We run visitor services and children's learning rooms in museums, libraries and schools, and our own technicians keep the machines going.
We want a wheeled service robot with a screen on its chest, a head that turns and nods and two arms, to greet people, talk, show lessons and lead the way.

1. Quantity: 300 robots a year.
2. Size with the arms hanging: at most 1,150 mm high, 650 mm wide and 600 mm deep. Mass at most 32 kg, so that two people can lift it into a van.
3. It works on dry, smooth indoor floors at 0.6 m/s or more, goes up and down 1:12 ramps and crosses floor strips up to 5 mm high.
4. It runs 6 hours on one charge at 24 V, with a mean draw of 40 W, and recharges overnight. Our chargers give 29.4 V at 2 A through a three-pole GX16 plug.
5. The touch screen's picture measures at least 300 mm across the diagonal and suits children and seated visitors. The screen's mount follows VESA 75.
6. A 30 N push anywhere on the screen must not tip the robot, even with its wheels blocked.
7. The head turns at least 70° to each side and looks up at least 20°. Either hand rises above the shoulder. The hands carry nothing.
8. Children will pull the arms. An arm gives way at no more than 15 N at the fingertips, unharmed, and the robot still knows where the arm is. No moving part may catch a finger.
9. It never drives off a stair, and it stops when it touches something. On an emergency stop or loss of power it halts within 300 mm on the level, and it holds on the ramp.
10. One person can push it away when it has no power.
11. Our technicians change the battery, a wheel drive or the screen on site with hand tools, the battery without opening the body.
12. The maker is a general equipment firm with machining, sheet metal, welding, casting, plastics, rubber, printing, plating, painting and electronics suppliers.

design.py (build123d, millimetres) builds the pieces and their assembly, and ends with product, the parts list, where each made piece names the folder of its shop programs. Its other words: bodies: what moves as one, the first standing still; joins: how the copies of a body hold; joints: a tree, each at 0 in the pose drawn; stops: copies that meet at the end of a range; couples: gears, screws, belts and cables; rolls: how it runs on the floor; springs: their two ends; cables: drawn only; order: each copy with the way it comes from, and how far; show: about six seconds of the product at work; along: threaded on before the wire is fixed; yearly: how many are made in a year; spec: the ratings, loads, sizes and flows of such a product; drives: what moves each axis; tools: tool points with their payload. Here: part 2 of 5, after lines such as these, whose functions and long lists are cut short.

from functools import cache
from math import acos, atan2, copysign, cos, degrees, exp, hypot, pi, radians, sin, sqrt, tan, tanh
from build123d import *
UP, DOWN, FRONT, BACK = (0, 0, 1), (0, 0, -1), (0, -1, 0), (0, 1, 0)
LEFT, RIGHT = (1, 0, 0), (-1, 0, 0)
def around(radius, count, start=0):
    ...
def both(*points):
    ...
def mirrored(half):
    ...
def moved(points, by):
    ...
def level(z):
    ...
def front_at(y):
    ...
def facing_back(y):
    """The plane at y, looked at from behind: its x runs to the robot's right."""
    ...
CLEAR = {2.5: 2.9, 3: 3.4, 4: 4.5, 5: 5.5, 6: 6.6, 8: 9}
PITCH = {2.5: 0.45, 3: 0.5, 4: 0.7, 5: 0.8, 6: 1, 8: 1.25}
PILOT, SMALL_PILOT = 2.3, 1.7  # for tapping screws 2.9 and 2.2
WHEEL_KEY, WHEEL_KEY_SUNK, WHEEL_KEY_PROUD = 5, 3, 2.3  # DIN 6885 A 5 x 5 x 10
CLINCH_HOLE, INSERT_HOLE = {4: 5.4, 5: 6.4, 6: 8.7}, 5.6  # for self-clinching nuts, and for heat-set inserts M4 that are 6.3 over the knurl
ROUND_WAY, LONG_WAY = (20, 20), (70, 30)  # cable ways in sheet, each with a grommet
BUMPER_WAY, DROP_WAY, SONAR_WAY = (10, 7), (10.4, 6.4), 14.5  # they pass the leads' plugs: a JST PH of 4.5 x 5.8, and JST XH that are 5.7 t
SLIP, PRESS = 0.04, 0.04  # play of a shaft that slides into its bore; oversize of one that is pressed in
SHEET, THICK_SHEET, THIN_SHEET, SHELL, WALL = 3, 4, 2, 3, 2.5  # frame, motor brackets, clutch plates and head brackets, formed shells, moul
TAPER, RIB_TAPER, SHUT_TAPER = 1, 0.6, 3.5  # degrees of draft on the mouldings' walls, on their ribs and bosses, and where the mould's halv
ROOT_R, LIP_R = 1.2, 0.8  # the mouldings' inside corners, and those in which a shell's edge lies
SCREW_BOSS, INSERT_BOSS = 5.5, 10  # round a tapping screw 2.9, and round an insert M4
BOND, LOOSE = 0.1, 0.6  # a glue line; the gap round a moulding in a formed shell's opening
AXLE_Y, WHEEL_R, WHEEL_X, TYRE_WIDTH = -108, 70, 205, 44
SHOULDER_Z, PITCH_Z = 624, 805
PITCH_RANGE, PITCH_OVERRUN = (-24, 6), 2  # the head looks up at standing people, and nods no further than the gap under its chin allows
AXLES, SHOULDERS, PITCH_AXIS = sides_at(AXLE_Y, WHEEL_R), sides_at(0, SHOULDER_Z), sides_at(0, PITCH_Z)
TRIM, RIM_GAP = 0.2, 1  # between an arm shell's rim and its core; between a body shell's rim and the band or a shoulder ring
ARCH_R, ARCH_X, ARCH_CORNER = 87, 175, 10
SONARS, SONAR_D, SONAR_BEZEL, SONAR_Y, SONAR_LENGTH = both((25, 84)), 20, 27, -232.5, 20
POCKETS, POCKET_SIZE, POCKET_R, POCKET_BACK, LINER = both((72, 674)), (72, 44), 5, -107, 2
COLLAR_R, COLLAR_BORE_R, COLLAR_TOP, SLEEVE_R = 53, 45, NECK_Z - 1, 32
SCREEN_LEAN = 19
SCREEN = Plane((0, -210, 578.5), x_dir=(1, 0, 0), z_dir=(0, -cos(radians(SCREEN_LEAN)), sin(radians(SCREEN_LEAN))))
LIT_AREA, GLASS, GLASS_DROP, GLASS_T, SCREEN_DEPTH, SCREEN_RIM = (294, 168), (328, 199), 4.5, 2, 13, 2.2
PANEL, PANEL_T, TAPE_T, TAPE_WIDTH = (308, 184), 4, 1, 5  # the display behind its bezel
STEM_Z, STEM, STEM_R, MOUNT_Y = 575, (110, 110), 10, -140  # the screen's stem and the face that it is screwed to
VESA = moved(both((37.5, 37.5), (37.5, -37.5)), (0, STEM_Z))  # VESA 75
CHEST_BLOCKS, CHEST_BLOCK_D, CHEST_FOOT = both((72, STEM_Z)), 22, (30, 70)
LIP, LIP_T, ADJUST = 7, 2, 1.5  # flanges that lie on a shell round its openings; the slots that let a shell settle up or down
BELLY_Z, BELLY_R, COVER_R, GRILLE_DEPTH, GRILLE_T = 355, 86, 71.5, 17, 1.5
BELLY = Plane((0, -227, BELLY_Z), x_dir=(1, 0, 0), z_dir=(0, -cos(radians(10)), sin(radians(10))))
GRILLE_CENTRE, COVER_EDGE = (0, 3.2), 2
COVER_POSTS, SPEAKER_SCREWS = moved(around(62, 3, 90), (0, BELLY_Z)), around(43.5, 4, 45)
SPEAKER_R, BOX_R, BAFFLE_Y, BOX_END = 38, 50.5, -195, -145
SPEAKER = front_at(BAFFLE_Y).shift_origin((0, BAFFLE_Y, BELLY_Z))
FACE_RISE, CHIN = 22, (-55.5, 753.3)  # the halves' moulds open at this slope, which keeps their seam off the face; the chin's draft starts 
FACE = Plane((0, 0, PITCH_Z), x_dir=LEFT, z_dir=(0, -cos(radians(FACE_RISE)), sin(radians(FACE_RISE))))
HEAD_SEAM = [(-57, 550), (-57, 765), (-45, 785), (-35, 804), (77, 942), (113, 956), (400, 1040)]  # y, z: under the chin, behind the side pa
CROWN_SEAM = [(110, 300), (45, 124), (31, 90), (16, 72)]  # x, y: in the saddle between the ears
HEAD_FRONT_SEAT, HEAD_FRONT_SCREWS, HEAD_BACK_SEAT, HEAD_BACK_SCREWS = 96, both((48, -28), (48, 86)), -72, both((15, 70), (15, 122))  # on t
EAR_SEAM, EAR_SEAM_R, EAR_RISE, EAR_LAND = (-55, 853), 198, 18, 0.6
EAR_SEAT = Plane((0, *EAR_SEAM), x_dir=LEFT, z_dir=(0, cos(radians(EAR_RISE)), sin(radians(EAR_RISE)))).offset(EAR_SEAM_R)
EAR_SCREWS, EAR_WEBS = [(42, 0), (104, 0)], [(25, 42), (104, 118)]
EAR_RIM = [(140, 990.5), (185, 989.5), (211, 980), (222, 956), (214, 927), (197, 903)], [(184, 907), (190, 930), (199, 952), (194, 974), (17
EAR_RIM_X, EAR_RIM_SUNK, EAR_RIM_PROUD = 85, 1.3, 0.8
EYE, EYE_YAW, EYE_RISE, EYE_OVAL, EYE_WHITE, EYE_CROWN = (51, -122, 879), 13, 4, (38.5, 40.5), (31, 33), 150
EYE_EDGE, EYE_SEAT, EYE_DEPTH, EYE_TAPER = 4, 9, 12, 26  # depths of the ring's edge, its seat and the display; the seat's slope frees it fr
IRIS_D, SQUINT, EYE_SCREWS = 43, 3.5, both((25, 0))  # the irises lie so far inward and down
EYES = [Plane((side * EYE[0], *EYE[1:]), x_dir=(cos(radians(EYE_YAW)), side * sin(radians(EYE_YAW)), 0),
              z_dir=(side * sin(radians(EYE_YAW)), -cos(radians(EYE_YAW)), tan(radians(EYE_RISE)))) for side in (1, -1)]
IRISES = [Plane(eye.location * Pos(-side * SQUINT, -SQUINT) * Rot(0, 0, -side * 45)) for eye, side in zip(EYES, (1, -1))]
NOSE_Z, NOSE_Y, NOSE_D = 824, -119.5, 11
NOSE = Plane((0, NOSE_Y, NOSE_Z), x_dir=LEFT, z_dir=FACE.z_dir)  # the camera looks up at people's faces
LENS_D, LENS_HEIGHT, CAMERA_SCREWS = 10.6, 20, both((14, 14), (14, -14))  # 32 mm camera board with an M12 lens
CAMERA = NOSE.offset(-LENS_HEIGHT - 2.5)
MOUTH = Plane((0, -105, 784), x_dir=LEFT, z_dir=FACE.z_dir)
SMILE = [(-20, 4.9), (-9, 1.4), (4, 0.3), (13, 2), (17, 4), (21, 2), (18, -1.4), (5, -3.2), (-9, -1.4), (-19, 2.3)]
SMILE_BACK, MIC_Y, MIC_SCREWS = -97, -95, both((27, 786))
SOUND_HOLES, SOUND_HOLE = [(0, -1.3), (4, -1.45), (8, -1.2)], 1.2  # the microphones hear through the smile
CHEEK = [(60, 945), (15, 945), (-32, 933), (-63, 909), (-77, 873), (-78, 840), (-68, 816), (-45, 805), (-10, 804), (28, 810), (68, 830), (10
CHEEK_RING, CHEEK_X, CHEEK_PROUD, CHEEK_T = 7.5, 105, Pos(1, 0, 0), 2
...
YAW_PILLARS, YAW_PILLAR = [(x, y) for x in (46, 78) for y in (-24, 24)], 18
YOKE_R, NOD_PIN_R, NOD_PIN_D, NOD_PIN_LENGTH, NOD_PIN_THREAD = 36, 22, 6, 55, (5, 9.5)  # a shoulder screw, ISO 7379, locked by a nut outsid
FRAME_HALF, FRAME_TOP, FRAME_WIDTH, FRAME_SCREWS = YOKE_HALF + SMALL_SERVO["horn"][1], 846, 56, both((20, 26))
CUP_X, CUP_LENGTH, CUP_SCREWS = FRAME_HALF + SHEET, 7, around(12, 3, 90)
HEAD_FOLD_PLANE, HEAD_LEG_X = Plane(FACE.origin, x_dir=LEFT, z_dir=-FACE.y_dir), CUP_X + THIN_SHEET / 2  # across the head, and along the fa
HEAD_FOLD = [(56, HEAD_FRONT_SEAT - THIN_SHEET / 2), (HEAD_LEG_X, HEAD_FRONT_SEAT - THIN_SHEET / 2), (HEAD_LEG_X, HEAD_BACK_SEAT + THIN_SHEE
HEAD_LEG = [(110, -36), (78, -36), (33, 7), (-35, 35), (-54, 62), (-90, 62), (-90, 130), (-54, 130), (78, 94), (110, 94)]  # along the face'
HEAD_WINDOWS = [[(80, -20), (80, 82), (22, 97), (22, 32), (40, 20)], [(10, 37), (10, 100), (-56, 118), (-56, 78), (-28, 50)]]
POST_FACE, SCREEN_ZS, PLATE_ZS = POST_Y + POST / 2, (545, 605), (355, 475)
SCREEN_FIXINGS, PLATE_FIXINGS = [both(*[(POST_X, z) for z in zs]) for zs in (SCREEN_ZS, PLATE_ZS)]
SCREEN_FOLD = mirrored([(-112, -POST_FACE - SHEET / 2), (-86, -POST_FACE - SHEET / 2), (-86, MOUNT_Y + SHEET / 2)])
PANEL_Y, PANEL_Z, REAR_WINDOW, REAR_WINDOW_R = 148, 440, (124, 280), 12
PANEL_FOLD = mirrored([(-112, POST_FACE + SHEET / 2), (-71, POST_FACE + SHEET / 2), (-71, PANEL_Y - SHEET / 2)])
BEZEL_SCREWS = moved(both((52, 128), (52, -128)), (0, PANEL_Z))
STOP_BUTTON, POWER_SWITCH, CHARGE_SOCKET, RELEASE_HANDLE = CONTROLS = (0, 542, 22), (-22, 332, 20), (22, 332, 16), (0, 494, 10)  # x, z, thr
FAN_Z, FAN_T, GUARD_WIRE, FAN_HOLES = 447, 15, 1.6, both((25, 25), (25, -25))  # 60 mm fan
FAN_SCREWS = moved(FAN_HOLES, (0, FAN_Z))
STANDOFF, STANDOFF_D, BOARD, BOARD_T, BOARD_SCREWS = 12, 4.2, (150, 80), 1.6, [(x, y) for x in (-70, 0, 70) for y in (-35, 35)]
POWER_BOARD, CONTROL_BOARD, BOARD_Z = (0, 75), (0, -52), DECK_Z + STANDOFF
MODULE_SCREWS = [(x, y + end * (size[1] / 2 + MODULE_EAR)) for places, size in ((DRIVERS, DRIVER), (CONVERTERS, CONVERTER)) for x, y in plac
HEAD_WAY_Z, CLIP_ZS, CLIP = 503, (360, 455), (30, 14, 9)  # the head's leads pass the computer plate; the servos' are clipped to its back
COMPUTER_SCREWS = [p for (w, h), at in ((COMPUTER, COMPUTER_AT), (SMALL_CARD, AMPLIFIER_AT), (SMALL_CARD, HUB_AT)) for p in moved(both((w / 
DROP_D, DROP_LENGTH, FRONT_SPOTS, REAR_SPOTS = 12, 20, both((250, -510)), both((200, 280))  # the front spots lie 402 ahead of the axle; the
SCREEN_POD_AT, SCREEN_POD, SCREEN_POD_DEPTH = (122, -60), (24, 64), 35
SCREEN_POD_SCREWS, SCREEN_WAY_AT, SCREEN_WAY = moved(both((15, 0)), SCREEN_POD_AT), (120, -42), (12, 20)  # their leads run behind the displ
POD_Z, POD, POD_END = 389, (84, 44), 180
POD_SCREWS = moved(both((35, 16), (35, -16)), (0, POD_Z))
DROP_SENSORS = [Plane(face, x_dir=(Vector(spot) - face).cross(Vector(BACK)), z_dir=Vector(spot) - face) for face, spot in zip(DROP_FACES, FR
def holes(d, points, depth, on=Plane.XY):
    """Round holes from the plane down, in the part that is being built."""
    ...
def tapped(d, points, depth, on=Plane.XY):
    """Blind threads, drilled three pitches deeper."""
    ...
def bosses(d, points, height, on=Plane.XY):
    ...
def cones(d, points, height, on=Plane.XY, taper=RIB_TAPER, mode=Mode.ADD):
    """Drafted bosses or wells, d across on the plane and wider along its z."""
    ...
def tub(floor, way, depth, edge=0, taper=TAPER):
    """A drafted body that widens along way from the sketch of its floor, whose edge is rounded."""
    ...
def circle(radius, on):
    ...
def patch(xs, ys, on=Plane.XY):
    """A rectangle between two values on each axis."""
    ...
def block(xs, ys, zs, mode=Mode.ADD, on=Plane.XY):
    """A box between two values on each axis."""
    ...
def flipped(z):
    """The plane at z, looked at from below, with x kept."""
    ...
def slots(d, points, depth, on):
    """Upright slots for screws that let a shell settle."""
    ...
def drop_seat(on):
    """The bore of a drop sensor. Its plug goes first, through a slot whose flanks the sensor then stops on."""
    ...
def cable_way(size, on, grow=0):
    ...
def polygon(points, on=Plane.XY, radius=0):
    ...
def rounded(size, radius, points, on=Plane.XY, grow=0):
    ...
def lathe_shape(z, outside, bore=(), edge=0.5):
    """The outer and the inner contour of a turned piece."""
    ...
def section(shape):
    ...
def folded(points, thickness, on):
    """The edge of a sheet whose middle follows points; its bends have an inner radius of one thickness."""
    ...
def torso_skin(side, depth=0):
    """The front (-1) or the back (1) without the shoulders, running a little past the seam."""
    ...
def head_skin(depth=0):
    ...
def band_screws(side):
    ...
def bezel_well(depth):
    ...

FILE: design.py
def make_rear_bezel():
    """Its lip lies on the torso's back and draws it to the rear panel"""
    centre = [(0, PANEL_Z)]
    with BuildPart() as part:
        extrude(rounded(REAR_WINDOW, REAR_WINDOW_R, centre, front_at(PANEL_Y - 10), LIP), 40, BACK)
        add(torso_skin(1, -BOND), mode=Mode.SUBTRACT)
        add(bezel_well(0))
        fillet(part.faces().filter_by(GeomType.BSPLINE).sort_by(SortBy.AREA)[-1].inner_wires()[0].edges(), LIP_R)
        add(bezel_well(WALL), mode=Mode.SUBTRACT)
        extrude(rounded((88, REAR_WINDOW[1] - 28), 10, centre, front_at(PANEL_Y)), 30, BACK, mode=Mode.SUBTRACT)
        slots(CLEAR[4], BEZEL_SCREWS, 3, front_at(PANEL_Y))
        add(torso_skin(1, -BOND - LIP_T), mode=Mode.INTERSECT)
    return part.part


def make_rear_sensor_pod():
    """A cap with tubes for the rear sonar and two drop sensors"""
    centre, seat, wall = [(0, POD_Z)], POD_END - SONAR_LENGTH, 1.6
    with BuildPart() as outside:
        extrude(rounded(POD, 6, centre, front_at(PANEL_Y)), POD_END - PANEL_Y, BACK)
        fillet(outside.edges().group_by(Axis.Y)[-1], 3)
    with BuildPart() as room:
        extrude(rounded(POD, 6, centre, front_at(PANEL_Y), -wall), POD_END - PANEL_Y - wall, BACK)
        with BuildPart(mode=Mode.SUBTRACT):
            bosses(SONAR_D + 2 * wall, centre, SONAR_LENGTH + wall, front_at(POD_END))
            for x, z in POD_SCREWS:
                block((x - copysign(3, x), copysign(POD[0] / 2, x)), (PANEL_Y, PANEL_Y + 11), (z - copysign(3, z - POD_Z), POD_Z + copysign(POD[1] / 2, z - POD_Z)))
            for sensor in DROP_SENSORS[2:]:
                bosses(DROP_D + 2 * wall, [(0, 0)], DROP_LENGTH + wall + 12, sensor.offset(-DROP_LENGTH - wall))
    with BuildPart() as part:
        add(outside.part)
        add(room.part, mode=Mode.SUBTRACT)
        holes(SONAR_D + 2 * BOND, centre, SONAR_LENGTH, front_at(seat))
        holes(SONAR_WAY, centre, seat - PANEL_Y, front_at(PANEL_Y))
        holes(PILOT, POD_SCREWS, 9, front_at(PANEL_Y))
        for sensor in DROP_SENSORS[2:]:
            drop_seat(sensor)
    return part.part


def on_belly(point, depth):
    """The point of the front view that lies so deep under the belly."""
    return BELLY.offset(-depth).intersect(Axis((point[0], 0, point[1]), FRONT))


def cover_seats():
    """Where the heads of the belly cover's screws bear."""
    return [Plane(on_belly(post, GRILLE_DEPTH + GRILLE_T + 3), z_dir=BACK) for post in COVER_POSTS]


def belly_room(grow):
    """The recess for the grille, the speaker's seat and the room behind it, larger by grow."""
    mouth, floor = BELLY.origin.Y - 20, BELLY.offset(-GRILLE_DEPTH - GRILLE_T - grow)
    with BuildPart() as part:
        add(tub(circle(BELLY_R - LINER - 0.8 + grow, SPEAKER.offset(-10)), FRONT, BAFFLE_Y + 10 - mouth))
        split(bisect_by=floor)
        fillet(part.faces().filter_by(floor).edges(), LIP_R + grow)
        add(tub(circle(BOX_R + grow, SPEAKER.offset(-grow)), FRONT, 30, ROOT_R + grow))
        add(tub(circle(SPEAKER_R + grow, SPEAKER.offset(BAFFLE_Y - BOX_END - grow)), FRONT, BOX_END - BAFFLE_Y + 5, 5 + grow))
        fillet([edge for face in part.faces().filter_by(GeomType.PLANE) for wire in face.inner_wires() for edge in wire.edges()], ROOT_R)
    return part.part


def make_speaker_box():
    with BuildPart() as flange:  # bonded behind the torso's front
        bosses(2 * (BELLY_R + LIP), [(0, BELLY_Z)], 80, front_at(-180))
        add(torso_skin(-1, SHELL + BOND), mode=Mode.INTERSECT)
        add(torso_skin(-1, SHELL + BOND + LIP_T), mode=Mode.SUBTRACT)
    with BuildPart() as part:
        add(belly_room(LINER))
        add(torso_skin(-1), mode=Mode.INTERSECT)
        add(flange.part)
        fillet([edge for face in part.faces().filter_by(GeomType.BSPLINE) for wire in face.inner_wires() for edge in wire.edges()], LIP_R)
        cones(SCREW_BOSS + 2.5, SPEAKER_SCREWS, 9, SPEAKER.offset(-10))
        for seat in cover_seats():
            cones(7, [(0, 0)], 2, seat.reverse())
        add(belly_room(0), mode=Mode.SUBTRACT)
        for turn in (30, 150, 270):  # air inlets behind the grille
            with BuildSketch(SPEAKER.offset(-5)):
                SlotArc(Edge.make_circle(68, Plane.XY, turn - 38, turn + 38), 21)
            extrude(amount=40, mode=Mode.SUBTRACT)
        holes(PILOT, SPEAKER_SCREWS, 8.5, SPEAKER)
        holes(CLEAR[3], COVER_POSTS, 40, front_at(BAFFLE_Y - 35))
        holes(6, [(0, BELLY_Z)], LINER, front_at(BOX_END))
    return part.part


def make_grille():
    with BuildPart() as part:
        with BuildSketch():
            with Locations(GRILLE_CENTRE):
                Circle(BELLY_R - LINER - 1.6)
            for radius, count, start, d in ((73, 12, 0, 10), (76, 12, 15, 6), (62, 12, 15, 9), (45, 18, 0, 10), (30, 12, 0, 10), (15, 6, 0, 10)):
                with Locations(*moved(around(radius, count, start), GRILLE_CENTRE)):
                    Circle(d / 2, mode=Mode.SUBTRACT)
        extrude(amount=GRILLE_T)
        holes(CLEAR[3] + 0.2, [tuple(BELLY.to_local_coords(on_belly(post, GRILLE_DEPTH + GRILLE_T / 2)))[:2] for post in COVER_POSTS], GRILLE_T, level(GRILLE_T))
    return part.part


def make_belly_cover():
    with BuildPart() as posts:
        for post in COVER_POSTS:
            foot = on_belly(post, GRILLE_DEPTH).Y
            cones(SCREW_BOSS, [post], 25, front_at(foot + 1))
            holes(PILOT, [post], 27, front_at(foot - 25))
        split(bisect_by=BELLY.offset(-GRILLE_DEPTH))
    with BuildPart() as room:
        add(torso_skin(-1, SHELL))
        add(posts.part, mode=Mode.SUBTRACT)
    with BuildPart() as part:
        bosses(2 * COVER_R, [(0, BELLY_Z)], 70, front_at(-180))
        add(torso_skin(-1), mode=Mode.INTERSECT)
        fillet(part.faces().filter_by(GeomType.BSPLINE)[0].edges(), COVER_EDGE)
        add(room.part, mode=Mode.SUBTRACT)
    return part.part


def screen_tray(inset, depth, edge=0):
    """The glass's outline, smaller by inset at that depth behind it. Its lower side leans, since the mould opens level"""
    def outline(z):
        sides, low = [(z + depth) * tan(radians(lean)) for lean in (2 * TAPER, SCREEN_LEAN + TAPER)]
        return rounded((GLASS[0] + 2 * (sides - inset), GLASS[1] + low - 2 * inset), max(3 - inset, 2), [(0, -GLASS_DROP - low / 2)], SCREEN.offset(z))
    with BuildPart() as part:
        loft([outline(-depth), outline(1)], ruled=True)
        if edge:
            fillet(part.faces().sort_by(Axis(SCREEN.origin, SCREEN.z_dir))[0].edges(), edge)
    return part.part


def screen_body(depth):
    """Tray, dish and stem, sunk by depth, and open at the glass."""
    ledge, step = GLASS_T + PANEL_T + TAPE_T, SCREEN_DEPTH - WALL - GLASS_T - PANEL_T - TAPE_T
    with BuildPart() as part:
        add(tub(rounded(STEM, STEM_R, [(0, STEM_Z)], front_at(MOUNT_Y - depth * 3 / WALL), -depth - 1), FRONT, 90, WALL + ROOT_R - depth))
        split(bisect_by=SCREEN.offset(-ledge), keep=Keep.BOTTOM)
        add(screen_tray(1.6 * depth - SCREEN_RIM + 0.3, ledge + WALL - depth, WALL + 0.5 - 0.8 * depth))
        loft([rounded(PANEL, 20, [(0, 0)], SCREEN.offset(depth - SCREEN_DEPTH + rise), rise - TAPE_WIDTH - step - 0.4 * depth - 1) for rise in (0, step + 1)], ruled=True)
        floor, back = [next(face for face in part.faces().filter_by(SCREEN) if abs(SCREEN.to_local_coords(face.center()).Z - z) < 0.01) for z in (depth - SCREEN_DEPTH, depth - ledge - WALL)]
        fillet([*floor.edges(), *back.inner_wires()[0].edges()], 2)
    return part.part


@cache
def screen_moulding():
    stem = front_at(MOUNT_Y)
    with BuildPart() as part:
        add(screen_body(0))
        split(bisect_by=SCREEN, keep=Keep.BOTTOM)
        add(screen_body(WALL), mode=Mode.SUBTRACT)
        add(screen_tray(-0.25, GLASS_T), mode=Mode.SUBTRACT)
        cones(INSERT_BOSS, VESA, 10, facing_back(MOUNT_Y - 11))
        holes(INSERT_HOLE, VESA, 11, stem.offset(11))
        extrude(cable_way(LONG_WAY, stem * Pos(0, STEM_Z), 2.5), 4, mode=Mode.SUBTRACT)
        for way in both(SCREEN_WAY_AT):
            extrude(rounded(SCREEN_WAY, 4, [way], SCREEN.offset(WALL / 2 - SCREEN_DEPTH)), 3, BACK, both=True, mode=Mode.SUBTRACT)
    return part.part


def make_screen_housing():
    with BuildPart() as part:
        add(screen_moulding())
        holes(CLEAR[3], both(*SCREEN_POD_SCREWS), WALL, SCREEN.offset(WALL - SCREEN_DEPTH))
    return part.part


@cache
def make_left_sensor_pod():
    """Holds a drop sensor behind the screen's lower corner"""
    back, (x, y) = SCREEN.offset(-SCREEN_DEPTH), SCREEN_POD_AT
    with BuildPart() as part:
        extrude(rounded(SCREEN_POD, 5, [SCREEN_POD_AT], back), SCREEN_DEPTH - SCREEN_POD_DEPTH)
        bosses(8, SCREEN_POD_SCREWS, 10, back.offset(-10))
        extrude(rounded((SCREEN_POD[0], 37), 5, [(x, y + 13.5)], back, -2), SCREEN_DEPTH - SCREEN_POD_DEPTH + 2, mode=Mode.SUBTRACT)
        holes(PILOT, SCREEN_POD_SCREWS, 8, back)
        drop_seat(DROP_SENSORS[0])
    return part.part


def make_right_sensor_pod():
    with BuildPart() as part:
        mirror(make_left_sensor_pod(), Plane.YZ)
    return part.part


def make_screen_bezel():
    with BuildPart() as part:
        with BuildSketch():
            add(rounded(GLASS, 3, [(0, -GLASS_DROP)]))
            Rectangle(*LIT_AREA, mode=Mode.SUBTRACT)
        extrude(amount=GLASS_T)
    return part.part


# ---------------------------------------------------------------- head

def cheek_line(inset):
    line = Edge.make_spline(CHEEK, periodic=True)
    return Edge.make_spline([line @ (k / 28) + Vector(UP).cross(line % (k / 28)) * inset for k in range(28)], periodic=True, parameters=list(range(29)))


def cheek(inset, x):
    """The side panel's outline, at the half width x."""
    return Plane.YZ.offset(x) * Face(Wire([cheek_line(inset)]))


def cheek_window(spare=0):
    """It widens outward, as its slide leaves the mould."""
    return loft([cheek(0.25 + spare, CHEEK_X), cheek(spare - 1.3, CHEEK_X + 90)], ruled=True, mode=Mode.PRIVATE)


def smile(grow=0):
    """The smile's shape, larger by grow. It widens inward along the face's normal."""
    line = Edge.make_spline(SMILE, periodic=True)
    outline = lambda grow: Edge.make_spline([line @ (k / 40) + Vector(UP).cross(line % (k / 40)) * grow for k in range(40)], periodic=True, parameters=list(range(41)))
    ends = [MOUTH.offset(9 - depth) * outline(grow + depth * tan(radians(RIB_TAPER)) - 0.2) for depth in (0, 25)]
    return Solid(Shell([Face.make_surface_from_curves(*ends), *[Face(Wire([end])) for end in ends]]))


def oval(radii, on, grow=0):
    with BuildSketch(on) as sketch:
        Ellipse(radii[0] + grow, radii[1] + grow)
    return sketch.sketch


def ear_seam(radius):
    with BuildPart() as part:
        with Locations(Plane.YZ * Pos(*EAR_SEAM) * Rot(0, 0, 180)):
            Cylinder(radius, 400)
    return part.part


@cache
def neck_slot():
    """The room round the neck's ball, open to the front so that the head's back slides over it. Its flat sides widen toward the face."""
    with BuildPart() as part:
        with Locations(PITCH_AXIS[0] * Rot(0, 0, 90)):
            Sphere(HOOD_R + HOOD_GAP)
        block((-50, 50), (HEAD_SEAM[0][0] - 1, -10), (NECK_TOP, PITCH_Z - 20))
        add(tub(patch((-NECK_SLOT, NECK_SLOT), (-100, 20), FACE.offset(-HOOD_R - HOOD_GAP - 1)), FACE.z_dir, 180, taper=RIB_TAPER), mode=Mode.INTERSECT)
    return part.part


@cache
def head_body(depth=0):
    """The head, sunk by depth. Its underside is eased, so that no nod brings it nearer to the collar than a finger's room"""
    radius, up, down = PITCH_Z - COLLAR_TOP - FINGER_ROOM - depth, PITCH_RANGE[0] - PITCH_OVERRUN, PITCH_RANGE[1] + PITCH_OVERRUN
    lowest = lambda nod, along=0: tuple(Vector(along, -radius).rotate(Axis.Z, -nod))[:2]
    with BuildSketch(PITCH_AXIS[0]) as relief:
        with BuildLine():
            ThreePointArc(lowest(down), lowest((up + down) / 2), lowest(up))
            Polyline(lowest(up), lowest(up, 120), (140, -90), (-120, -90), lowest(down, -100), lowest(down))
        make_face()
    with BuildPart() as part:
        add(head_skin(depth))
        extrude(relief.sketch, 150, both=True, mode=Mode.SUBTRACT)
        split(bisect_by=Plane((0, *CHIN), z_dir=FACE.y_dir.rotate(Axis.X, -SHUT_TAPER)).offset(depth))
    return part.part


@cache
def behind_seam():
    with BuildPart() as part:
        extrude(polygon([*HEAD_SEAM, (HEAD_SEAM[-1][0], HEAD_SEAM[0][1])], Plane.YZ), 250, both=True)
        with BuildSketch(level(900)):
            with BuildLine():
                saddle = Spline(*mirrored(CROWN_SEAM))
                Line(saddle @ 1, saddle @ 0)
            make_face()
        extrude(amount=300)
    return part.part


def eye_dish(on, grow=0):
    """The seat of an eye's ring, larger by grow."""
    slope = radians(EYE_TAPER)
    return loft([oval(EYE_OVAL, on.offset(z), grow / cos(slope) + (z + EYE_EDGE) * tan(slope)) for z in (-EYE_SEAT - max(grow, 0), 3)], mode=Mode.PRIVATE)


def nose_funnel():
    return front_at(NOSE_Y + 2) * Pos(0, NOSE_Z) * Solid.make_cone(3, 14, 9)


@cache
def make_head_front():
    seat, inside, outside, rear = FACE.offset(HEAD_FRONT_SEAT), head_body(WALL), head_body(), behind_seam()
    with BuildPart() as fittings:  # what stands inside the skin
        cones(INSERT_BOSS, HEAD_FRONT_SCREWS, 55, seat)
        holes(INSERT_HOLE, HEAD_FRONT_SCREWS, 9, seat.offset(9))
        cones(INSERT_HOLE - 0.4, HEAD_FRONT_SCREWS, 46, seat.offset(9), -RIB_TAPER, Mode.SUBTRACT)
        cones(4.4, CAMERA_SCREWS, 40, CAMERA)
        holes(SMALL_PILOT, CAMERA_SCREWS, 16, CAMERA.offset(16))
        cones(NOSE_D + 4, [(0, 0)], 20, NOSE.offset(-7.5))
        for eye in EYES:
            add(eye_dish(eye, WALL))
    with BuildPart() as room:
        add(inside)
        add(fittings.part, mode=Mode.SUBTRACT)
    with BuildPart() as openings:
        add(cheek_window())
        add(eye_dish(EYES[0], BOND))
        extrude(oval(EYE_WHITE, EYES[0].offset(-EYE_SEAT - WALL / 2), 0.8), 3, FACE.z_dir, both=True)
        mirror(about=Plane.YZ)
        bosses(NOSE_D, [(0, 0)], 15, NOSE.offset(-9))
        add(nose_funnel())
        add(smile(2 * BOND))
        with Locations(PITCH_AXIS[0] * Rot(0, 0, 90)):
            Sphere(HOOD_R + HOOD_GAP)
    with BuildPart() as part:
        add(outside)
        add(room.part, mode=Mode.SUBTRACT)
        add(rear, mode=Mode.SUBTRACT)
        add(ear_seam(EAR_SEAM_R), mode=Mode.INTERSECT)
        add(openings.part, mode=Mode.SUBTRACT)
    return part.part


def head_wells(grow):
    with BuildPart() as part:
        cones(9 + 2 * grow, HEAD_BACK_SCREWS, 50, Plane(FACE.offset(HEAD_BACK_SEAT - WALL + grow).origin, x_dir=RIGHT, z_dir=-FACE.z_dir), TAPER)
    return part.part


@cache
def head_back_moulding(spare=0):
    inside, outside, rear, slot = head_body(WALL), head_body(), behind_seam(), neck_slot()
    with BuildPart() as room:
        add(inside)
        add(ear_seam(EAR_SEAM_R - WALL), mode=Mode.INTERSECT)
        fillet(room.faces().filter_by(GeomType.CYLINDER).filter_by(lambda face: face.center().Y > EAR_SEAM_R / 2).edges(), ROOT_R)
        add(head_wells(WALL), mode=Mode.SUBTRACT)
    with BuildPart() as openings:
        add(cheek_window(spare))
        mirror(about=Plane.YZ)
        add(slot)
        add(head_wells(0))
        bosses(CLEAR[4], HEAD_BACK_SCREWS, WALL + 2, FACE.offset(HEAD_BACK_SEAT - WALL - 1))
    with BuildPart() as part:
        add(outside)
        add(ear_seam(EAR_SEAM_R), mode=Mode.INTERSECT)
        add(room.part, mode=Mode.SUBTRACT)
        add(rear, mode=Mode.INTERSECT)
        add(openings.part, mode=Mode.SUBTRACT)
    return part.part


def make_head_back():
    """Carries the ears, and comes off by four screws"""
    with BuildPart() as part:
        add(head_back_moulding())
        holes(CLEAR[3], both(*EAR_SCREWS), WALL + 2, EAR_SEAT.offset(1))
    return part.part

@cache
def make_left_head_bracket():
    """Joins the head's front and back to its frame"""
    side = Plane(FACE.origin, x_dir=FACE.z_dir, z_dir=RIGHT)
    with BuildPart() as part:
        extrude(folded(HEAD_FOLD, THIN_SHEET, HEAD_FOLD_PLANE), 140, both=True)
        extrude(polygon(HEAD_LEG, side, 6), 60, LEFT, mode=Mode.INTERSECT)
        for window in HEAD_WINDOWS:
            extrude(polygon(window, side, 6), 60, LEFT, mode=Mode.SUBTRACT)
        extrude(rounded((40, 94), 5, [(59, 29)], FACE.offset(HEAD_FRONT_SEAT)), -THIN_SHEET, mode=Mode.SUBTRACT)
        holes(CLEAR[4], HEAD_FRONT_SCREWS[:2], THIN_SHEET, FACE.offset(HEAD_FRONT_SEAT))
        holes(CLINCH_HOLE[4], HEAD_BACK_SCREWS[:2], THIN_SHEET, FACE.offset(HEAD_BACK_SEAT + THIN_SHEET))
        holes(CLEAR[3], FRAME_SCREWS, THIN_SHEET, PITCH_AXIS[0].offset(CUP_X + THIN_SHEET))
        holes(13, [(0, NOD_PIN_R)], THIN_SHEET, PITCH_AXIS[0].offset(CUP_X + THIN_SHEET))
    return part.part


def make_right_head_bracket():
    with BuildPart() as part:
        mirror(make_left_head_bracket(), Plane.YZ)
    return part.part


def ear_band(grow=0):
    """The way of the rim, seen from the side."""
    edges, shares = [Edge.make_spline(edge) for edge in EAR_RIM], [k / 12 for k in range(13)]
    with BuildSketch(Plane.YZ.offset(EAR_RIM_X)) as sketch:
        with BuildLine():
            outer, inner = [Spline(*[edge @ t + (Vector(UP).cross(edge % t) + (edge % t) * (2 * t - 1)) * grow for t in shares]) for edge in edges]
            Line(outer @ 1, inner @ 0)
            Line(inner @ 1, outer @ 0)
        make_face()
        fillet(sketch.vertices(), 1.5 + grow)
    return extrude(sketch.sketch, 80, LEFT, mode=Mode.PRIVATE)


@cache
def make_left_ear():
    inside, outside, way = head_skin(WALL), head_skin(), EAR_SEAT.z_dir
    with BuildPart() as channel:
        add(ear_band(BOND))
        add(head_skin(EAR_RIM_SUNK), mode=Mode.SUBTRACT)
    with BuildPart() as fittings:
        cones(SCREW_BOSS, EAR_SCREWS, 70, EAR_SEAT.offset(-1))
        for web in EAR_WEBS:
            add(tub(patch(web, (-0.6, 0.6), EAR_SEAT.offset(2)), way, 50, taper=RIB_TAPER))
        holes(PILOT, EAR_SCREWS, 20, EAR_SEAT.offset(19))
    with BuildPart() as room:
        add(inside)
        add(fittings.part, mode=Mode.SUBTRACT)
    with BuildPart() as part:
        block((0, 150), (40, 300), (770, 1050))
        add(Pos(way * EAR_LAND) * ear_seam(EAR_SEAM_R), mode=Mode.SUBTRACT)
        add(outside, mode=Mode.INTERSECT)
        add(room.part, mode=Mode.SUBTRACT)
        foot = [face for face in part.faces().filter_by(GeomType.CYLINDER) if face.normal_at().dot(way) < -0.5]
        extrude(foot, EAR_LAND, -way)  # the land takes the feather off its edge
        add(channel.part, mode=Mode.SUBTRACT)
    return part.part


def make_right_ear():
    with BuildPart() as part:
        mirror(make_left_ear(), Plane.YZ)
    return part.part


@cache
def make_left_ear_rim():
    with BuildPart() as part:
        add(ear_band())
        add(head_skin(-EAR_RIM_PROUD), mode=Mode.INTERSECT)
        add(head_skin(EAR_RIM_SUNK - BOND), mode=Mode.SUBTRACT)
    return part.part


def make_right_ear_rim():
    with BuildPart() as part:
        mirror(make_left_ear_rim(), Plane.YZ)
    return part.part


@cache
def make_left_side_ring():
    with BuildPart() as flange:
        extrude(cheek(-CHEEK_FLANGE, CHEEK_X), 50, LEFT)
        add(head_skin(WALL + BOND), mode=Mode.INTERSECT)
    with BuildPart() as rebate:
        extrude(cheek(CHEEK_RING, CHEEK_X), 50, LEFT)
        add(CHEEK_PROUD * head_skin(CHEEK_T + BOND), mode=Mode.SUBTRACT)
    with BuildPart() as part:
        extrude(cheek(0.3, CHEEK_X), 50, LEFT)
        add(head_skin(), mode=Mode.INTERSECT)
        add(flange.part)
        add(head_skin(CHEEK_DEPTH), mode=Mode.SUBTRACT)
        extrude(cheek(CHEEK_RING + CHEEK_FLANGE, CHEEK_X - 1), 50, LEFT, mode=Mode.SUBTRACT)
        add(rebate.part, mode=Mode.SUBTRACT)
    return part.part


def make_right_side_ring():
    with BuildPart() as part:
        mirror(make_left_side_ring(), Plane.YZ)
    return part.part


@cache
def make_left_side_panel():
    with BuildPart() as part:
        extrude(cheek(CHEEK_RING + 2 * BOND, CHEEK_X), 50, LEFT)
        add(CHEEK_PROUD * head_skin(), mode=Mode.INTERSECT)
        add(CHEEK_PROUD * head_skin(CHEEK_T), mode=Mode.SUBTRACT)
    return part.part


def make_right_side_panel():
    with BuildPart() as part:
        mirror(make_left_side_panel(), Plane.YZ)
    return part.part


def crown(top):
    """The ball that rounds an eye's face."""
    return Pos(0, 0, top - EYE_CROWN) * Rot(90, 0, 0) * Rot(0, 0, -90) * Solid.make_sphere(EYE_CROWN)


def make_eye_ring():
    with BuildPart() as part:
        add(eye_dish(Plane.XY))
        loft([oval(EYE_WHITE, level(z), -z * tan(radians(TAPER))) for z in (-EYE_SEAT, 3)], mode=Mode.SUBTRACT)
        with BuildSketch(level(-EYE_SEAT)):  # cored from behind
            add(oval(EYE_WHITE, Plane.XY, 3.8))
            add(oval(EYE_WHITE, Plane.XY, 1.8), mode=Mode.SUBTRACT)
        extrude(amount=3, mode=Mode.SUBTRACT)
        add(crown(1), mode=Mode.INTERSECT)
    return part.part


@cache
def make_left_eye_diffuser():
    """The eye's display is screwed to its back."""
    iris = Plane(EYES[0].location.inverse() * IRISES[0].location).offset(BOARD_T - EYE_DEPTH)
    with BuildPart() as part:
        extrude(oval(EYE_WHITE, level(-EYE_SEAT)), 20)
        extrude(oval(EYE_WHITE, level(-EYE_SEAT), -1.6), 3, mode=Mode.SUBTRACT)
        bosses(SCREW_BOSS, EYE_SCREWS, 5, iris)
        holes(SMALL_PILOT, EYE_SCREWS, 5.5, iris.offset(5.5))
        holes(IRIS_D + 0.4, [(0, 0)], 30, iris.offset(20))
        add(crown(-0.5), mode=Mode.INTERSECT)
    return part.part


def make_right_eye_diffuser():
    with BuildPart() as part:
        mirror(make_left_eye_diffuser(), Plane.YZ)
    return part.part


def make_smile():
    """It is put in from inside, and carries the microphones."""
    (x, z), _ = MIC_SCREWS
    with BuildPart() as carrier:
        block((-x, x), (SMILE_BACK - 20, SMILE_BACK), (z - 1.5, z + 2.5))
        bosses(SCREW_BOSS + 1, MIC_SCREWS, 20, front_at(MIC_Y))
        holes(SMALL_PILOT, MIC_SCREWS, 5.5, front_at(MIC_Y - 5.5))
        add(head_skin(WALL + BOND), mode=Mode.INTERSECT)
    with BuildPart() as part:
        add(smile())
        split(bisect_by=front_at(SMILE_BACK))
        add(head_skin(), mode=Mode.INTERSECT)
        add(carrier.part)
        holes(SOUND_HOLE, SOUND_HOLES, 20, MOUTH.offset(3))
    return part.part


# ---------------------------------------------------------------- arms

def on_forearm(across, along):
    return tuple(FOREARM.from_local_coords((across, along, 0)))[:2]


def shoulder_tangent(point, side):
    turn = atan2(point[1], point[0]) + side * acos(ARM_R / hypot(*point))
    return ARM_R * cos(turn), ARM_R * sin(turn)


ELBOW_FRONT, ELBOW_REAR = on_forearm(0, FOREARM_FRONT), on_forearm(FOREARM_WIDTH, FOREARM_REAR)


def arm_outline(z, inset=0, short=0, wrist_r=WRIST_R):
    """The arm from the side, ending short of the wrist by so much."""
    corners = [ELBOW_FRONT, on_forearm(0, short), on_forearm(FOREARM_WIDTH, short), ELBOW_REAR]
    front, rear = shoulder_tangent(ELBOW_FRONT, -1), shoulder_tangent(ELBOW_REAR, 1)
    with BuildSketch(level(z)) as sketch:
        with BuildLine():
            Polyline(front, *corners, rear)
            ThreePointArc(rear, (0, ARM_R), front)
        make_face()
        for corner, radius in zip(corners, (ELBOW_R, wrist_r, wrist_r, ELBOW_R)):
            fillet(sketch.vertices().sort_by_distance((*corner, 0))[0], radius)
        if inset:
            offset(amount=-inset)
    return sketch.sketch


def block_planes():
    """Two on the arm's rear edge, screwed to the shell, and one on its front edge, bonded to it; y points into the arm."""
    edges = (ELBOW_REAR, shoulder_tangent(ELBOW_REAR, 1), 0.38), (on_forearm(FOREARM_WIDTH, 0), ELBOW_REAR, 0.5), (ELBOW_FRONT, WRIST, 0.3)
    return [Plane(Vector(*a, ARM_X) + (Vector(b) - Vector(a)) * share, x_dir=Vector(b) - Vector(a), z_dir=UP) for a, b, share in edges]


def shell_screw(place):
    """On the shell's leaning rear wall, with z pointing out of it."""
    lean = radians(ARM_DRAFT)
    return Plane(place.from_local_coords((0, BLOCK_SCREW_Z * tan(lean), BLOCK_SCREW_Z)), x_dir=place.x_dir, z_dir=place.z_dir * sin(lean) - place.y_dir * cos(lean))


@cache
def arm_body(depth):
    """The outer shell's shape, sunk by depth; it runs on below the rim."""
    below, lean, slope = 6, radians(ARM_DRAFT), radians(CUFF_SLOPE)
    ridge = FOREARM.from_local_coords((0, CUFF_LENGTH, ARM_OUT - depth / cos(slope)))
    with BuildPart() as part:
        extrude(arm_outline(ARM_X - below, depth / cos(lean) - below * tan(lean)), ARM_OUT - ARM_X + below - depth, taper=ARM_DRAFT)
        split(bisect_by=Plane(ridge, z_dir=Vector(UP) * cos(slope) - FOREARM.y_dir * sin(slope)), keep=Keep.BOTTOM)
        fillet(part.edges().filter_by(Axis((0, 0, 0), FOREARM.x_dir)).sort_by(Axis.Z)[-1], 60 - depth)
        fillet(part.faces().sort_by(Axis.Z)[-1].edges().sort_by(Axis.Y)[-1], ARM_EDGE - depth)
    return part.part


@cache
def make_left_arm_shell():
    with BuildPart() as part:
        add(arm_body(0))
        add(arm_body(ARM_SHELL), mode=Mode.SUBTRACT)
        split(bisect_by=level(ARM_X + TRIM))
        for place in block_planes()[:2]:
            holes(CLEAR[3], [(0, 0)], 8, shell_screw(place).offset(2))
    return part.part


def make_right_arm_shell():
    with BuildPart() as part:
        mirror(make_left_arm_shell(), Plane.YZ)
    return part.part


def shoulder_dome(grow):
    """The arm's round top, larger by grow."""
    rim = ARM_R + grow / cos(radians(ARM_DRAFT))
    with BuildPart() as part:
        with BuildSketch(Plane.XZ) as sketch:
            Polygon((0, ARM_X), (rim, ARM_X), (rim - (ARM_OUT + grow - ARM_X) * tan(radians(ARM_DRAFT)), ARM_OUT + grow), (0, ARM_OUT + grow), align=None)
            fillet(sketch.vertices().group_by(Axis.Y)[-1].sort_by(Axis.X)[-1], ARM_EDGE + grow)
        revolve(axis=Axis.Z)
    return part.part


def make_arm_cap():
    with BuildSketch(Plane.YZ) as drop:
        with BuildLine():
            edge = Spline(*[(up, out) for out, up in CAP_EDGE])
            Polyline(edge @ 1, (2 * ARM_R, CAP_EDGE[-1][0]), (2 * ARM_R, CAP_EDGE[0][0]), edge @ 0)
        make_face()
    with BuildPart() as part:
        add(shoulder_dome(1.5 * BOND + CAP_T))
        add(shoulder_dome(1.5 * BOND), mode=Mode.SUBTRACT)
        extrude(drop.sketch, 2 * ARM_R, both=True, mode=Mode.INTERSECT)
    return part.part


def block_screws():
    return [tuple(place.from_local_coords(p))[:2] for place in block_planes() for p in BLOCK_SCREWS]


def make_arm_core():
    thickness = ARM_X - CORE_X
    with BuildPart() as part:
        extrude(arm_outline(0, short=CUFF, wrist_r=3), thickness, UP)
        for window in ARM_WINDOWS:
            extrude(polygon(window, radius=12), thickness, UP, mode=Mode.SUBTRACT)
        holes(ARM_PILOT + 0.3, [(0, 0)], thickness, level(thickness))
        holes(CLEAR[4], ARM_SCREWS, thickness, level(thickness))
        holes(CLEAR[3], COVER_SCREWS + HAND_SCREWS + block_screws(), thickness, level(thickness))
    return part.part


def make_arm_block():
    width, depth, height = BLOCK
    wall, lean = ARM_SHELL / cos(radians(ARM_DRAFT)) + 0.05, tan(radians(ARM_DRAFT))
    with BuildPart() as part:
        extrude(polygon([(wall, 0), (wall + depth, 0), (wall + depth, height), (wall + height * lean, height)], Plane.YZ), width / 2, both=True)
        holes(PILOT, BLOCK_SCREWS, height, level(height))
        holes(PILOT, [(0, 0)], 12, shell_screw(Plane.XY))
    return part.part


def cover_body(depth):
    """The arm's inner cover, sunk by depth; it runs on past the rim."""
    with BuildSketch(level(COVER_X + depth)) as floor:
        add(arm_outline(0, (CORE_X - COVER_X) * tan(radians(TAPER)), CUFF, 5))
        Circle(COVER_GAP_R, mode=Mode.SUBTRACT)
        fillet(floor.vertices().sort_by_distance((0, 0, 0))[:2], 4)
        if depth:
            offset(amount=-depth)
    return tub(floor.sketch, UP, CORE_X - COVER_X, COVER_WALL + ROOT_R - depth - 0.4)


def cover_notch():
    """Passes the hand's tongue."""
    return tub(patch((TONGUE[0][0] - 1, TONGUE[0][1] + 1), (CUFF - 1, CUFF + 4), FOREARM.offset(HAND_IN - 0.3)), UP, 10, taper=3)


@cache
def make_left_arm_cover():
    depth = CORE_X - COVER_X
    with BuildPart() as part:
        add(cover_body(0))
        add(cover_body(COVER_WALL), mode=Mode.SUBTRACT)
        add(cover_notch(), mode=Mode.SUBTRACT)
        cones(SCREW_BOSS + 0.3, COVER_SCREWS, depth - 1, level(COVER_X + 1), -RIB_TAPER)
        holes(PILOT, COVER_SCREWS, depth - COVER_WALL, level(CORE_X))
        holes(6.5, block_screws()[4:], depth, level(CORE_X))  # for the front block's screws, which are reached in service with the arm raised
    return part.part


def make_right_arm_cover():
    with BuildPart() as part:
        mirror(make_left_arm_cover(), Plane.YZ)
    return part.part


ACROSS_HAND = Plane(FOREARM.origin, x_dir=FOREARM.y_dir, z_dir=FOREARM.x_dir)


def hand_body(depth):
    """Palm, tongue, thumb and three fingers, sunk by depth; they run on inward past the hand's rim."""
    foot, edge = HAND_IN - 5, 1.5 if depth else 2.5
    slab = lambda plan, top, taper=TAPER: tub(plan, DOWN, top - depth - foot, edge - 0.5, taper)
    with BuildSketch(ACROSS_HAND) as curl:
        add(polygon([(FINGER_BACK[0][0] + 10, foot - 5), (FINGER_BACK[0][0] + 10, HAND_OUT), *FINGER_BACK[1:], (FINGER_BACK[-1][0] - 1.4, foot - 5)]))
        if depth:
            offset(amount=-depth, kind=Kind.INTERSECTION)
        fillet(curl.vertices().filter_by(lambda corner: corner.Y > foot + 5), 1.5)
    with BuildPart() as part:
        for k in range(3):
            front = FINGER_FRONT + k * FINGER_PITCH
            add(tub(patch((front + depth, front + FINGER_WIDTH - depth), (-500, -380), level(ARM_OUT - 15)), DOWN, ARM_OUT - 15 - foot, taper=RIB_TAPER))
        extrude(curl.sketch, 150, both=True, mode=Mode.INTERSECT)
        flanks = part.faces().filter_by(lambda face: abs(face.normal_at().X) > 0.99)
        fillet(flanks.edges().filter_by(lambda edge: edge.center().Z > foot + 1 and edge.center().Y < -385), ROOT_R)
        for ((left, right), (low, high)), top in ((PALM, HAND_OUT), (TONGUE, CORE_X)):
            add(slab(rounded((right - left, high - low), 4, [((left + right) / 2, (low + high) / 2)], FOREARM.offset(top - depth), -depth - 0.35), top))
        add(slab(rounded(THUMB, 4, [THUMB_AT], level(THUMB_OUT - depth), -depth), THUMB_OUT))
    return part.part


def under_fingers(rise=0):
    """All that lies inward of the hand's rim, raised by so much."""
    front = FINGER_FRONT - 3
    with BuildPart() as part:
        extrude(polygon([(-150, HAND_IN), (-150, FINGER_PAD[0][1]), (-62, FINGER_PAD[0][1] - 1.2), *FINGER_PAD[1:]], ACROSS_HAND), 200, both=True)
        split(bisect_by=Plane((front, 0, HAND_IN + 16), z_dir=(1, 0, -tan(radians(3)))))
        block((-200, 200), (-600, -200), (150, HAND_IN))
    return Pos(0, 0, rise) * part.part


@cache
def make_left_hand():
    """A shell that is open toward the body"""
    along, out = KNUCKLE
    with BuildPart() as part:
        add(hand_body(0))
        add(hand_body(WALL), mode=Mode.SUBTRACT)
        cones(SCREW_BOSS, HAND_SCREWS, CORE_X - HAND_IN - 1, level(HAND_IN))
        add(under_fingers(), mode=Mode.SUBTRACT)
        block((30, 130), (along, along + KNUCKLE_GROOVE), (out - KNUCKLE_GROOVE, ARM_OUT), Mode.SUBTRACT, FOREARM)
        holes(PILOT, HAND_SCREWS, CORE_X - HAND_IN, level(CORE_X))
    return part.part


def make_right_hand():
    with BuildPart() as part:
        mirror(make_left_hand(), Plane.YZ)
    return part.part


# ---------------------------------------------------------------- frame

def make_base_plate():
    top = level(PLATE_TOP)
    with BuildPart() as part:
        extrude(polygon(mirrored(PLATE_HALF), level(PLATE_Z), 8), SHEET, UP)
        extrude(rounded((170, 66), 10, [(0, AXLE_Y + 18)], top), -SHEET, mode=Mode.SUBTRACT)
        holes(FLOOR_SPACER_D, FLOOR_SCREWS, SHEET, top)
        holes(CLINCH_HOLE[6], BRIDGE_SCREWS, SHEET, top)
        holes(CLEAR[5], LOWER_POSTS, SHEET, top)
        holes(CLEAR[6], BRACKET_SCREWS, SHEET, top)
        holes(CLINCH_HOLE[5], SADDLE_SCREWS, SHEET, top)
        with BuildSketch(top):
            SlotCenterPoint(Vector(FRONT_CASTOR_AT) + Vector(0, -20), FRONT_CASTOR_AT, FRONT_HOLE)
        extrude(amount=-SHEET, mode=Mode.SUBTRACT)
    return part.part


def make_castor_saddle():
    """Stands over the front castor and carries its guide."""
    top = level(SADDLE_TOP)
    with BuildPart() as part:
        extrude(folded(SADDLE_FOLD, SHEET, front_at(FRONT_CASTOR_AT[1])), 30, both=True)
        extrude(polygon(SADDLE_SIDE, Plane.YZ), 80, both=True, mode=Mode.INTERSECT)
        holes(GUIDE_D + 0.3, [FRONT_CASTOR_AT], SHEET, top)
        holes(CLEAR[3], moved(GUIDE_SCREWS, FRONT_CASTOR_AT), SHEET, top)
        holes(CLEAR[5], SADDLE_SCREWS, SHEET, level(PLATE_TOP + SHEET))
    return part.part


GUIDE_LENGTH = GUIDE_TOP - PLUNGER_Z - FRONT_TRAVEL
GUIDE = lathe_shape(PLUNGER_Z + FRONT_TRAVEL, [(GUIDE_D, SPRING_FITTED - FRONT_TRAVEL), (GUIDE_FLANGE, GUIDE_FLANGE_T), (GUIDE_D, GUIDE_TOP - SPRING_TOP - GUIDE_FLANGE_T)], [(PLUNGER_D, GUIDE_LENGTH)])
PLUNGER = lathe_shape(PLUNGER_Z, [(PLUNGER_D - 0.1, PLUNGER_LENGTH), (8, PLUNGER_THREAD)])


def make_castor_guide():
    """Its flange is the spring's seat, and its two ends are the plunger's stops."""
    with BuildPart() as part:
        revolve(section(GUIDE), Axis.Z)
        holes(PILOT, GUIDE_SCREWS, GUIDE_FLANGE_T, level(SPRING_TOP + GUIDE_FLANGE_T))
    return part.part


def make_castor_plunger():
    with BuildPart() as part:
        revolve(section(PLUNGER), Axis.Z)
        tapped(8, [(0, 0)], CASTOR_THREAD + 1, flipped(PLUNGER_Z))
    return part.part


def make_castor_spring():
    return make_ring(SPRING_D, SPRING_D - 2 * SPRING_WIRE, SPRING_FITTED)


def make_castor_bridge():
    top = level(BRIDGE_TOP)
    with BuildPart() as part:
        extrude(folded(BRIDGE_FOLD, SHEET, Plane.YZ), ARCH_X, both=True)
        extrude(polygon(mirrored(BRIDGE_HALF), radius=5), 100, UP, mode=Mode.INTERSECT)
        extrude(rounded(BAY_VENT, 10, [(0, BATTERY_Y)], top), -SHEET, mode=Mode.SUBTRACT)
        holes(CLEAR[6], BRIDGE_SCREWS, SHEET, level(PLATE_TOP + SHEET))
        holes(8.4, CASTORS, SHEET, top)
        holes(CLEAR[5], REAR_POSTS, SHEET, top)
        holes(3, BAY_SCREWS, SHEET, top)
    return part.part


def bay_body(grow):
    """The battery's room under the hood, larger by grow; it is open at the back and runs on below the bridge."""
    lean = (BATTERY[2] / 2 + BATTERY_PLAY) * tan(radians(RIB_TAPER))
    half, roof, front = BATTERY[0] / 2 + BATTERY_PLAY - lean + grow, BATTERY_Z + BATTERY[2] + BATTERY_PLAY + grow, BATTERY_FRONT - PAD_SQUEEZED + lean - grow
    return tub(polygon(mirrored([(half, front), (half, BAY_END + 60)]), level(roof), 2 * ROOT_R + grow), DOWN, BATTERY[2] + 20, ROOT_R + grow, RIB_TAPER)


def make_battery_bay():
    """A hood on the castor bridge, which the battery slides into from behind."""
    (door_x, door_z), _ = DOOR_SCREWS
    with BuildPart() as part:
        add(bay_body(WALL))
        add(tub(patch((-100, 100), (0, BAY_FLANGE_Y - 0.5), level(BATTERY_Z + BATTERY[2] + 10)), DOWN, BATTERY[2] + 10, taper=RIB_TAPER), mode=Mode.INTERSECT)
        for x, y in BAY_SCREWS[:2]:
            extrude(rounded((2 * x + 14, 14), 4, [(0, y)], level(BRIDGE_TOP)), 3)
        add(tub(patch((-door_x - 7, door_x + 7), (BAY_FLANGE_Y - 2, BAY_FLANGE_Y), level(door_z + 7)), DOWN, door_z + 7 - BRIDGE_TOP, taper=RIB_TAPER))
        cones(INSERT_BOSS, DOOR_SCREWS, BAY_END - BAY_FLANGE_Y, front_at(BAY_END))
        add(bay_body(0), mode=Mode.SUBTRACT)
        extrude(rounded(BAY_VENT, 10, [(0, BATTERY_Y)]), 200, mode=Mode.SUBTRACT)  # a vent in the roof
        holes(CLEAR[3], BAY_SCREWS, 3, level(BRIDGE_TOP + 3))
        holes(INSERT_HOLE, DOOR_SCREWS, 11, front_at(BAY_END - 11))
    return part.part


def make_motor_bracket():
    face = Plane((ARCH_X, 0, WHEEL_R), x_dir=BACK, z_dir=LEFT)
    with BuildPart() as part:
        extrude(folded(BRACKET_FOLD, THICK_SHEET, Plane.XZ), BRACKET_WIDTH / 2, both=True)
        extrude(polygon(mirrored([(BRACKET_WIDTH / 2, 0), (BRACKET_WIDTH / 2, 66), (GEARHEAD / 2 + 2, BRACKET_FOLD[-1][1])]), Plane.YZ, 4), 200, LEFT, mode=Mode.INTERSECT)
        holes(CLINCH_HOLE[6], BRACKET_FEET, THICK_SHEET, level(PLATE_TOP + THICK_SHEET))
        holes(GEARHEAD_PILOT + 0.2, [(0, 0)], THICK_SHEET, face)
        holes(CLEAR[5], GEARHEAD_SCREWS, THICK_SHEET, face)
        holes(4, LINER_SCREWS, THICK_SHEET, face)
    return part.part


POST_SIDE = [(10, -9.3), (10, -3.1), (8.2, -3.1), (8.2, -5.5), (6.6, -5.5), (3.9, -2.8)]
POST_OUTLINE = [(x * c - y * s, x * s + y * c) for c, s in ((1, 0), (0, 1), (-1, 0), (0, -1)) for x, y in POST_SIDE + [(x, -y) for x, y in POST_SIDE[::-1]]]
LOWER_POST, REAR_POST, UPPER_POST = DECK_Z - PLATE_TOP, DECK_Z - BRIDGE_TOP, BEAM_Z - DECK_TOP
POST_HOLES = [(face, [(0, z - DECK_TOP) for z in zs]) for face, zs in ((front_at(-POST / 2), PLATE_ZS + SCREEN_ZS), (Plane.YZ.offset(POST / 2), BRACE_ZS))]


def post(length):
    with BuildPart() as part:
        extrude(polygon(POST_OUTLINE), length, UP)
        holes(5 - PITCH[5], [(0, 0)], length, level(length))
        for end in (level(length), flipped(0)):
            holes(5, [(0, 0)], POST_THREAD, end)
    return part.part


def make_lower_post():
    return post(LOWER_POST)


def make_rear_post():
    return post(REAR_POST)


def make_upper_post():
    with BuildPart() as part:
        add(post(UPPER_POST))
        for face, points in POST_HOLES:
            holes(POST_HOLE, points, POST, face)
    return part.part


BAND_SCREWS = both(*band_screws(-1), *band_screws(1))
DECK_STANDOFFS = moved(BOARD_SCREWS, POWER_BOARD) + moved(BOARD_SCREWS, CONTROL_BOARD)


def make_deck():
    top = level(DECK_TOP)
    with BuildPart() as part:
        with BuildSketch(top) as plan:
            add(polygon(mirrored([(DECK_HALF, DECK_FRONT), (DECK_HALF, DECK_BACK)])))
            for corners, radius in zip(plan.vertices().group_by(Axis.Y), DECK_CORNERS):
                fillet([plan.vertices().sort_by_distance(corner)[0] for corner in corners], radius)
            for x, y, turn in DECK_WINDOWS:
                add(cable_way(LONG_WAY, Pos(x, y) * Rot(0, 0, turn)), mode=Mode.SUBTRACT)
            for size, places in DECK_CUTOUTS:
                add(rounded(size, 10, places), mode=Mode.SUBTRACT)
        extrude(amount=-SHEET)
        holes(CLEAR[5], LOWER_POSTS + REAR_POSTS + UPPER_POSTS, SHEET, top)
        holes(3, BAND_SCREWS + MODULE_SCREWS, SHEET, top)
        holes(STANDOFF_D, DECK_STANDOFFS, SHEET, top)
    return part.part

def make_shoulder_beam():
    top, wide, narrow = level(BEAM_TOP), BEAM_WIDTH / 2, BEAM_END_WIDTH / 2
    with BuildPart() as part:
        extrude(folded(BEAM_FOLD, SHEET, Plane.XZ), wide, both=True)
        extrude(polygon(mirrored([(115, -wide), (146, -narrow), (200, -narrow), (200, narrow), (146, narrow), (115, wide)]), top, 8), 200, DOWN, mode=Mode.INTERSECT)
        holes(CLEAR[5], UPPER_POSTS, SHEET, top)
        holes(NECK_SPIGOT + 0.2, [(0, 0)], SHEET, top)
        holes(CLEAR[4], NECK_SCREWS, SHEET, top)
        holes(CLEAR[3], YAW_PILLARS, SHEET, top)
        holes(PINION_BUSH[1] + 1, [(PINION_X, 0)], SHEET, top)
        for end in [shoulder.offset(BEAM_X) for shoulder in SHOULDERS]:
            holes(BIG_SERVO["horn"][0] + 2, [(0, 0)], SHEET, end)
            holes(CLEAR[2.5], BIG_SERVO["screws"], SHEET, end)
            holes(CLEAR[4], SHOULDER_SCREWS, SHEET, end)
            holes(3.1, SHOULDER_DOWELS, SHEET, end)
            holes(CLEAR[5], moved(BRACE_SCREWS, (0, -SHOULDER_Z)), SHEET, end)
    return part.part


def make_shoulder_brace():
    wide, narrow = POST_FACE, BEAM_END_WIDTH / 2
    with BuildPart() as part:
        extrude(folded(BRACE_FOLD, SHEET, Plane.XZ), wide, both=True)
        extrude(polygon([(100, -wide), (122, -wide), (146, -narrow), (200, -narrow), (200, narrow), (146, narrow), (122, wide), (100, wide)], level(BRACE_TOP), 8), 100, DOWN, mode=Mode.INTERSECT)
        holes(ROUND_WAY[0], [BRACE_WAY], SHEET, level(BRACE_TOP))
        holes(CLEAR[5], BRACE_FIXINGS, SHEET, Plane.YZ.offset(BRACE_X + SHEET))
        holes(ROUND_WAY[0], [ARM_WAY], SHEET, Plane.YZ.offset(BRACE_X + SHEET))
        holes(CLINCH_HOLE[5], BRACE_SCREWS, SHEET, Plane.YZ.offset(BEAM_X - SHEET))
    return part.part


def make_screen_bracket():
    face = front_at(MOUNT_Y)
    with BuildPart() as part:
        extrude(folded(SCREEN_FOLD, SHEET, level(STEM_Z)), 47, both=True)
        holes(CLEAR[5], SCREEN_FIXINGS, SHEET, front_at(-POST_FACE - SHEET))
        holes(CLEAR[4], VESA, SHEET, face)
        slots(CLEAR[4], CHEST_BLOCKS, SHEET, face)
        extrude(cable_way(LONG_WAY, face * Pos(0, STEM_Z)), -SHEET, mode=Mode.SUBTRACT)
        extrude(rounded((42, 56), 10, [((MOUNT_Y - POST_FACE) / 2, STEM_Z)], Plane.YZ), 100, both=True, mode=Mode.SUBTRACT)
    return part.part


def make_computer_plate():
    face = front_at(-POST_FACE - SHEET)
    with BuildPart() as part:
        extrude(rounded((224, 182), 6, [(0, 431)], face), -SHEET)
        extrude(rounded((88, 86), 8, both((112, 415)), face), -SHEET, mode=Mode.SUBTRACT)
        holes(CLEAR[5], PLATE_FIXINGS, SHEET, face)
        holes(STANDOFF_D, COMPUTER_SCREWS, SHEET, face)
        holes(ROUND_WAY[0], [(0, HEAD_WAY_Z)], SHEET, face)
    return part.part


def make_rear_panel():
    face = front_at(PANEL_Y - SHEET)
    with BuildPart() as part:
        extrude(folded(PANEL_FOLD, SHEET, level(PANEL_Z)), REAR_WINDOW[1] / 2, both=True)
        extrude(rounded((50, 105), 10, [((POST_FACE + PANEL_Y) / 2, PANEL_Z + rise) for rise in (-62, 62)], Plane.YZ), 80, both=True, mode=Mode.SUBTRACT)
        holes(CLEAR[5], PLATE_FIXINGS, SHEET, front_at(POST_FACE))
        holes(CLINCH_HOLE[4], BEZEL_SCREWS, SHEET, face)
        holes(CLEAR[4], FAN_SCREWS, SHEET, face)
        holes(CLEAR[3], POD_SCREWS, SHEET, face)
        extrude(cable_way(LONG_WAY, face * Pos(0, POD_Z)), -SHEET, mode=Mode.SUBTRACT)
        for x, z, thread in CONTROLS:
            holes(thread + 0.3, [(x, z)], SHEET, face)
        with BuildSketch(face):
            for rise in range(-24, 25, 8):
                with Locations((0, FAN_Z + rise)):
                    SlotOverall(2 * round(sqrt(28 ** 2 - rise ** 2)), 5)
        extrude(amount=-SHEET, mode=Mode.SUBTRACT)
    return part.part


def board():
    with BuildPart() as part:
        extrude(rounded(BOARD, 2, [(0, 0)]), BOARD_T)
        holes(3.2, BOARD_SCREWS, BOARD_T, level(BOARD_T))
    return part.part


def make_power_board():
    return board()


def make_controller_board():
    return board()


# ---------------------------------------------------------------- wheel drive

RIM_X = WHEEL_X + TYRE_WIDTH / 2 - 3 - RIM_WIDTH
WHEEL_HUB = lathe_shape(RIM_X, [(2 * RIM_R, RIM_WIDTH)], [(2 * RIM_R - 8, WEB_X - RIM_X), (MOTOR_SHAFT + SLIP, WEB), (2 * RIM_R - 8, RIM_X + RIM_WIDTH - WEB_X - WEB)])
SPACERS = {"wheel inner": (22, MOTOR_SHAFT + 0.2, WEB_X - GEARHEAD_X - SHAFT_SHOULDER), "neck inner": (33.8, 30.2, NECK_SPACER), "neck outer": (41.8, 38.5, NECK_SPACER)}  # outside, bore, length


def spacer_shape(kind):
    outside, bore, length = SPACERS[kind]
    return lathe_shape(0, [(outside, length)], [(bore, length)], 0.3)


def spacer(kind):
    with BuildPart() as part:
        revolve(section(spacer_shape(kind)), Axis.Z)
    return part.part


def make_wheel_inner_spacer():
    return spacer("wheel inner")


def upward(z, r):
    """The plane that touches a shaft of radius r on top, at z along it."""
    return Plane((0, r, z), x_dir=(-1, 0, 0), z_dir=(0, 1, 0))


def make_wheel_hub():
    with BuildPart() as part:
        revolve(section(WHEEL_HUB), Axis.Z)
        holes(HUB_HOLE, around(HUB_CIRCLE, 6), WEB, level(WEB_X + WEB))
        block((-WHEEL_KEY / 2, WHEEL_KEY / 2), (0, MOTOR_SHAFT / 2 + WHEEL_KEY_PROUD), (WEB_X, WEB_X + WEB), Mode.SUBTRACT)
    return part.part


def make_tyre():
    with BuildPart() as part:
        with BuildSketch(Plane.XZ):
            with Locations((WHEEL_R - TYRE_WIDTH / 2, 0)):
                Circle(TYRE_WIDTH / 2)
            Rectangle(2 * (RIM_R + BOND / 2), 2 * TYRE_WIDTH, mode=Mode.SUBTRACT)
        revolve(axis=Axis.Z)
    return part.part


CAP_SEAT, CAP_HEIGHT, SNAP_X, SNAP_WIDTH, SNAP_END = RIM_X + RIM_WIDTH, 6.5, HUB_CIRCLE + HUB_HOLE / 2 - 3.5, 8, WEB_X - 4.5
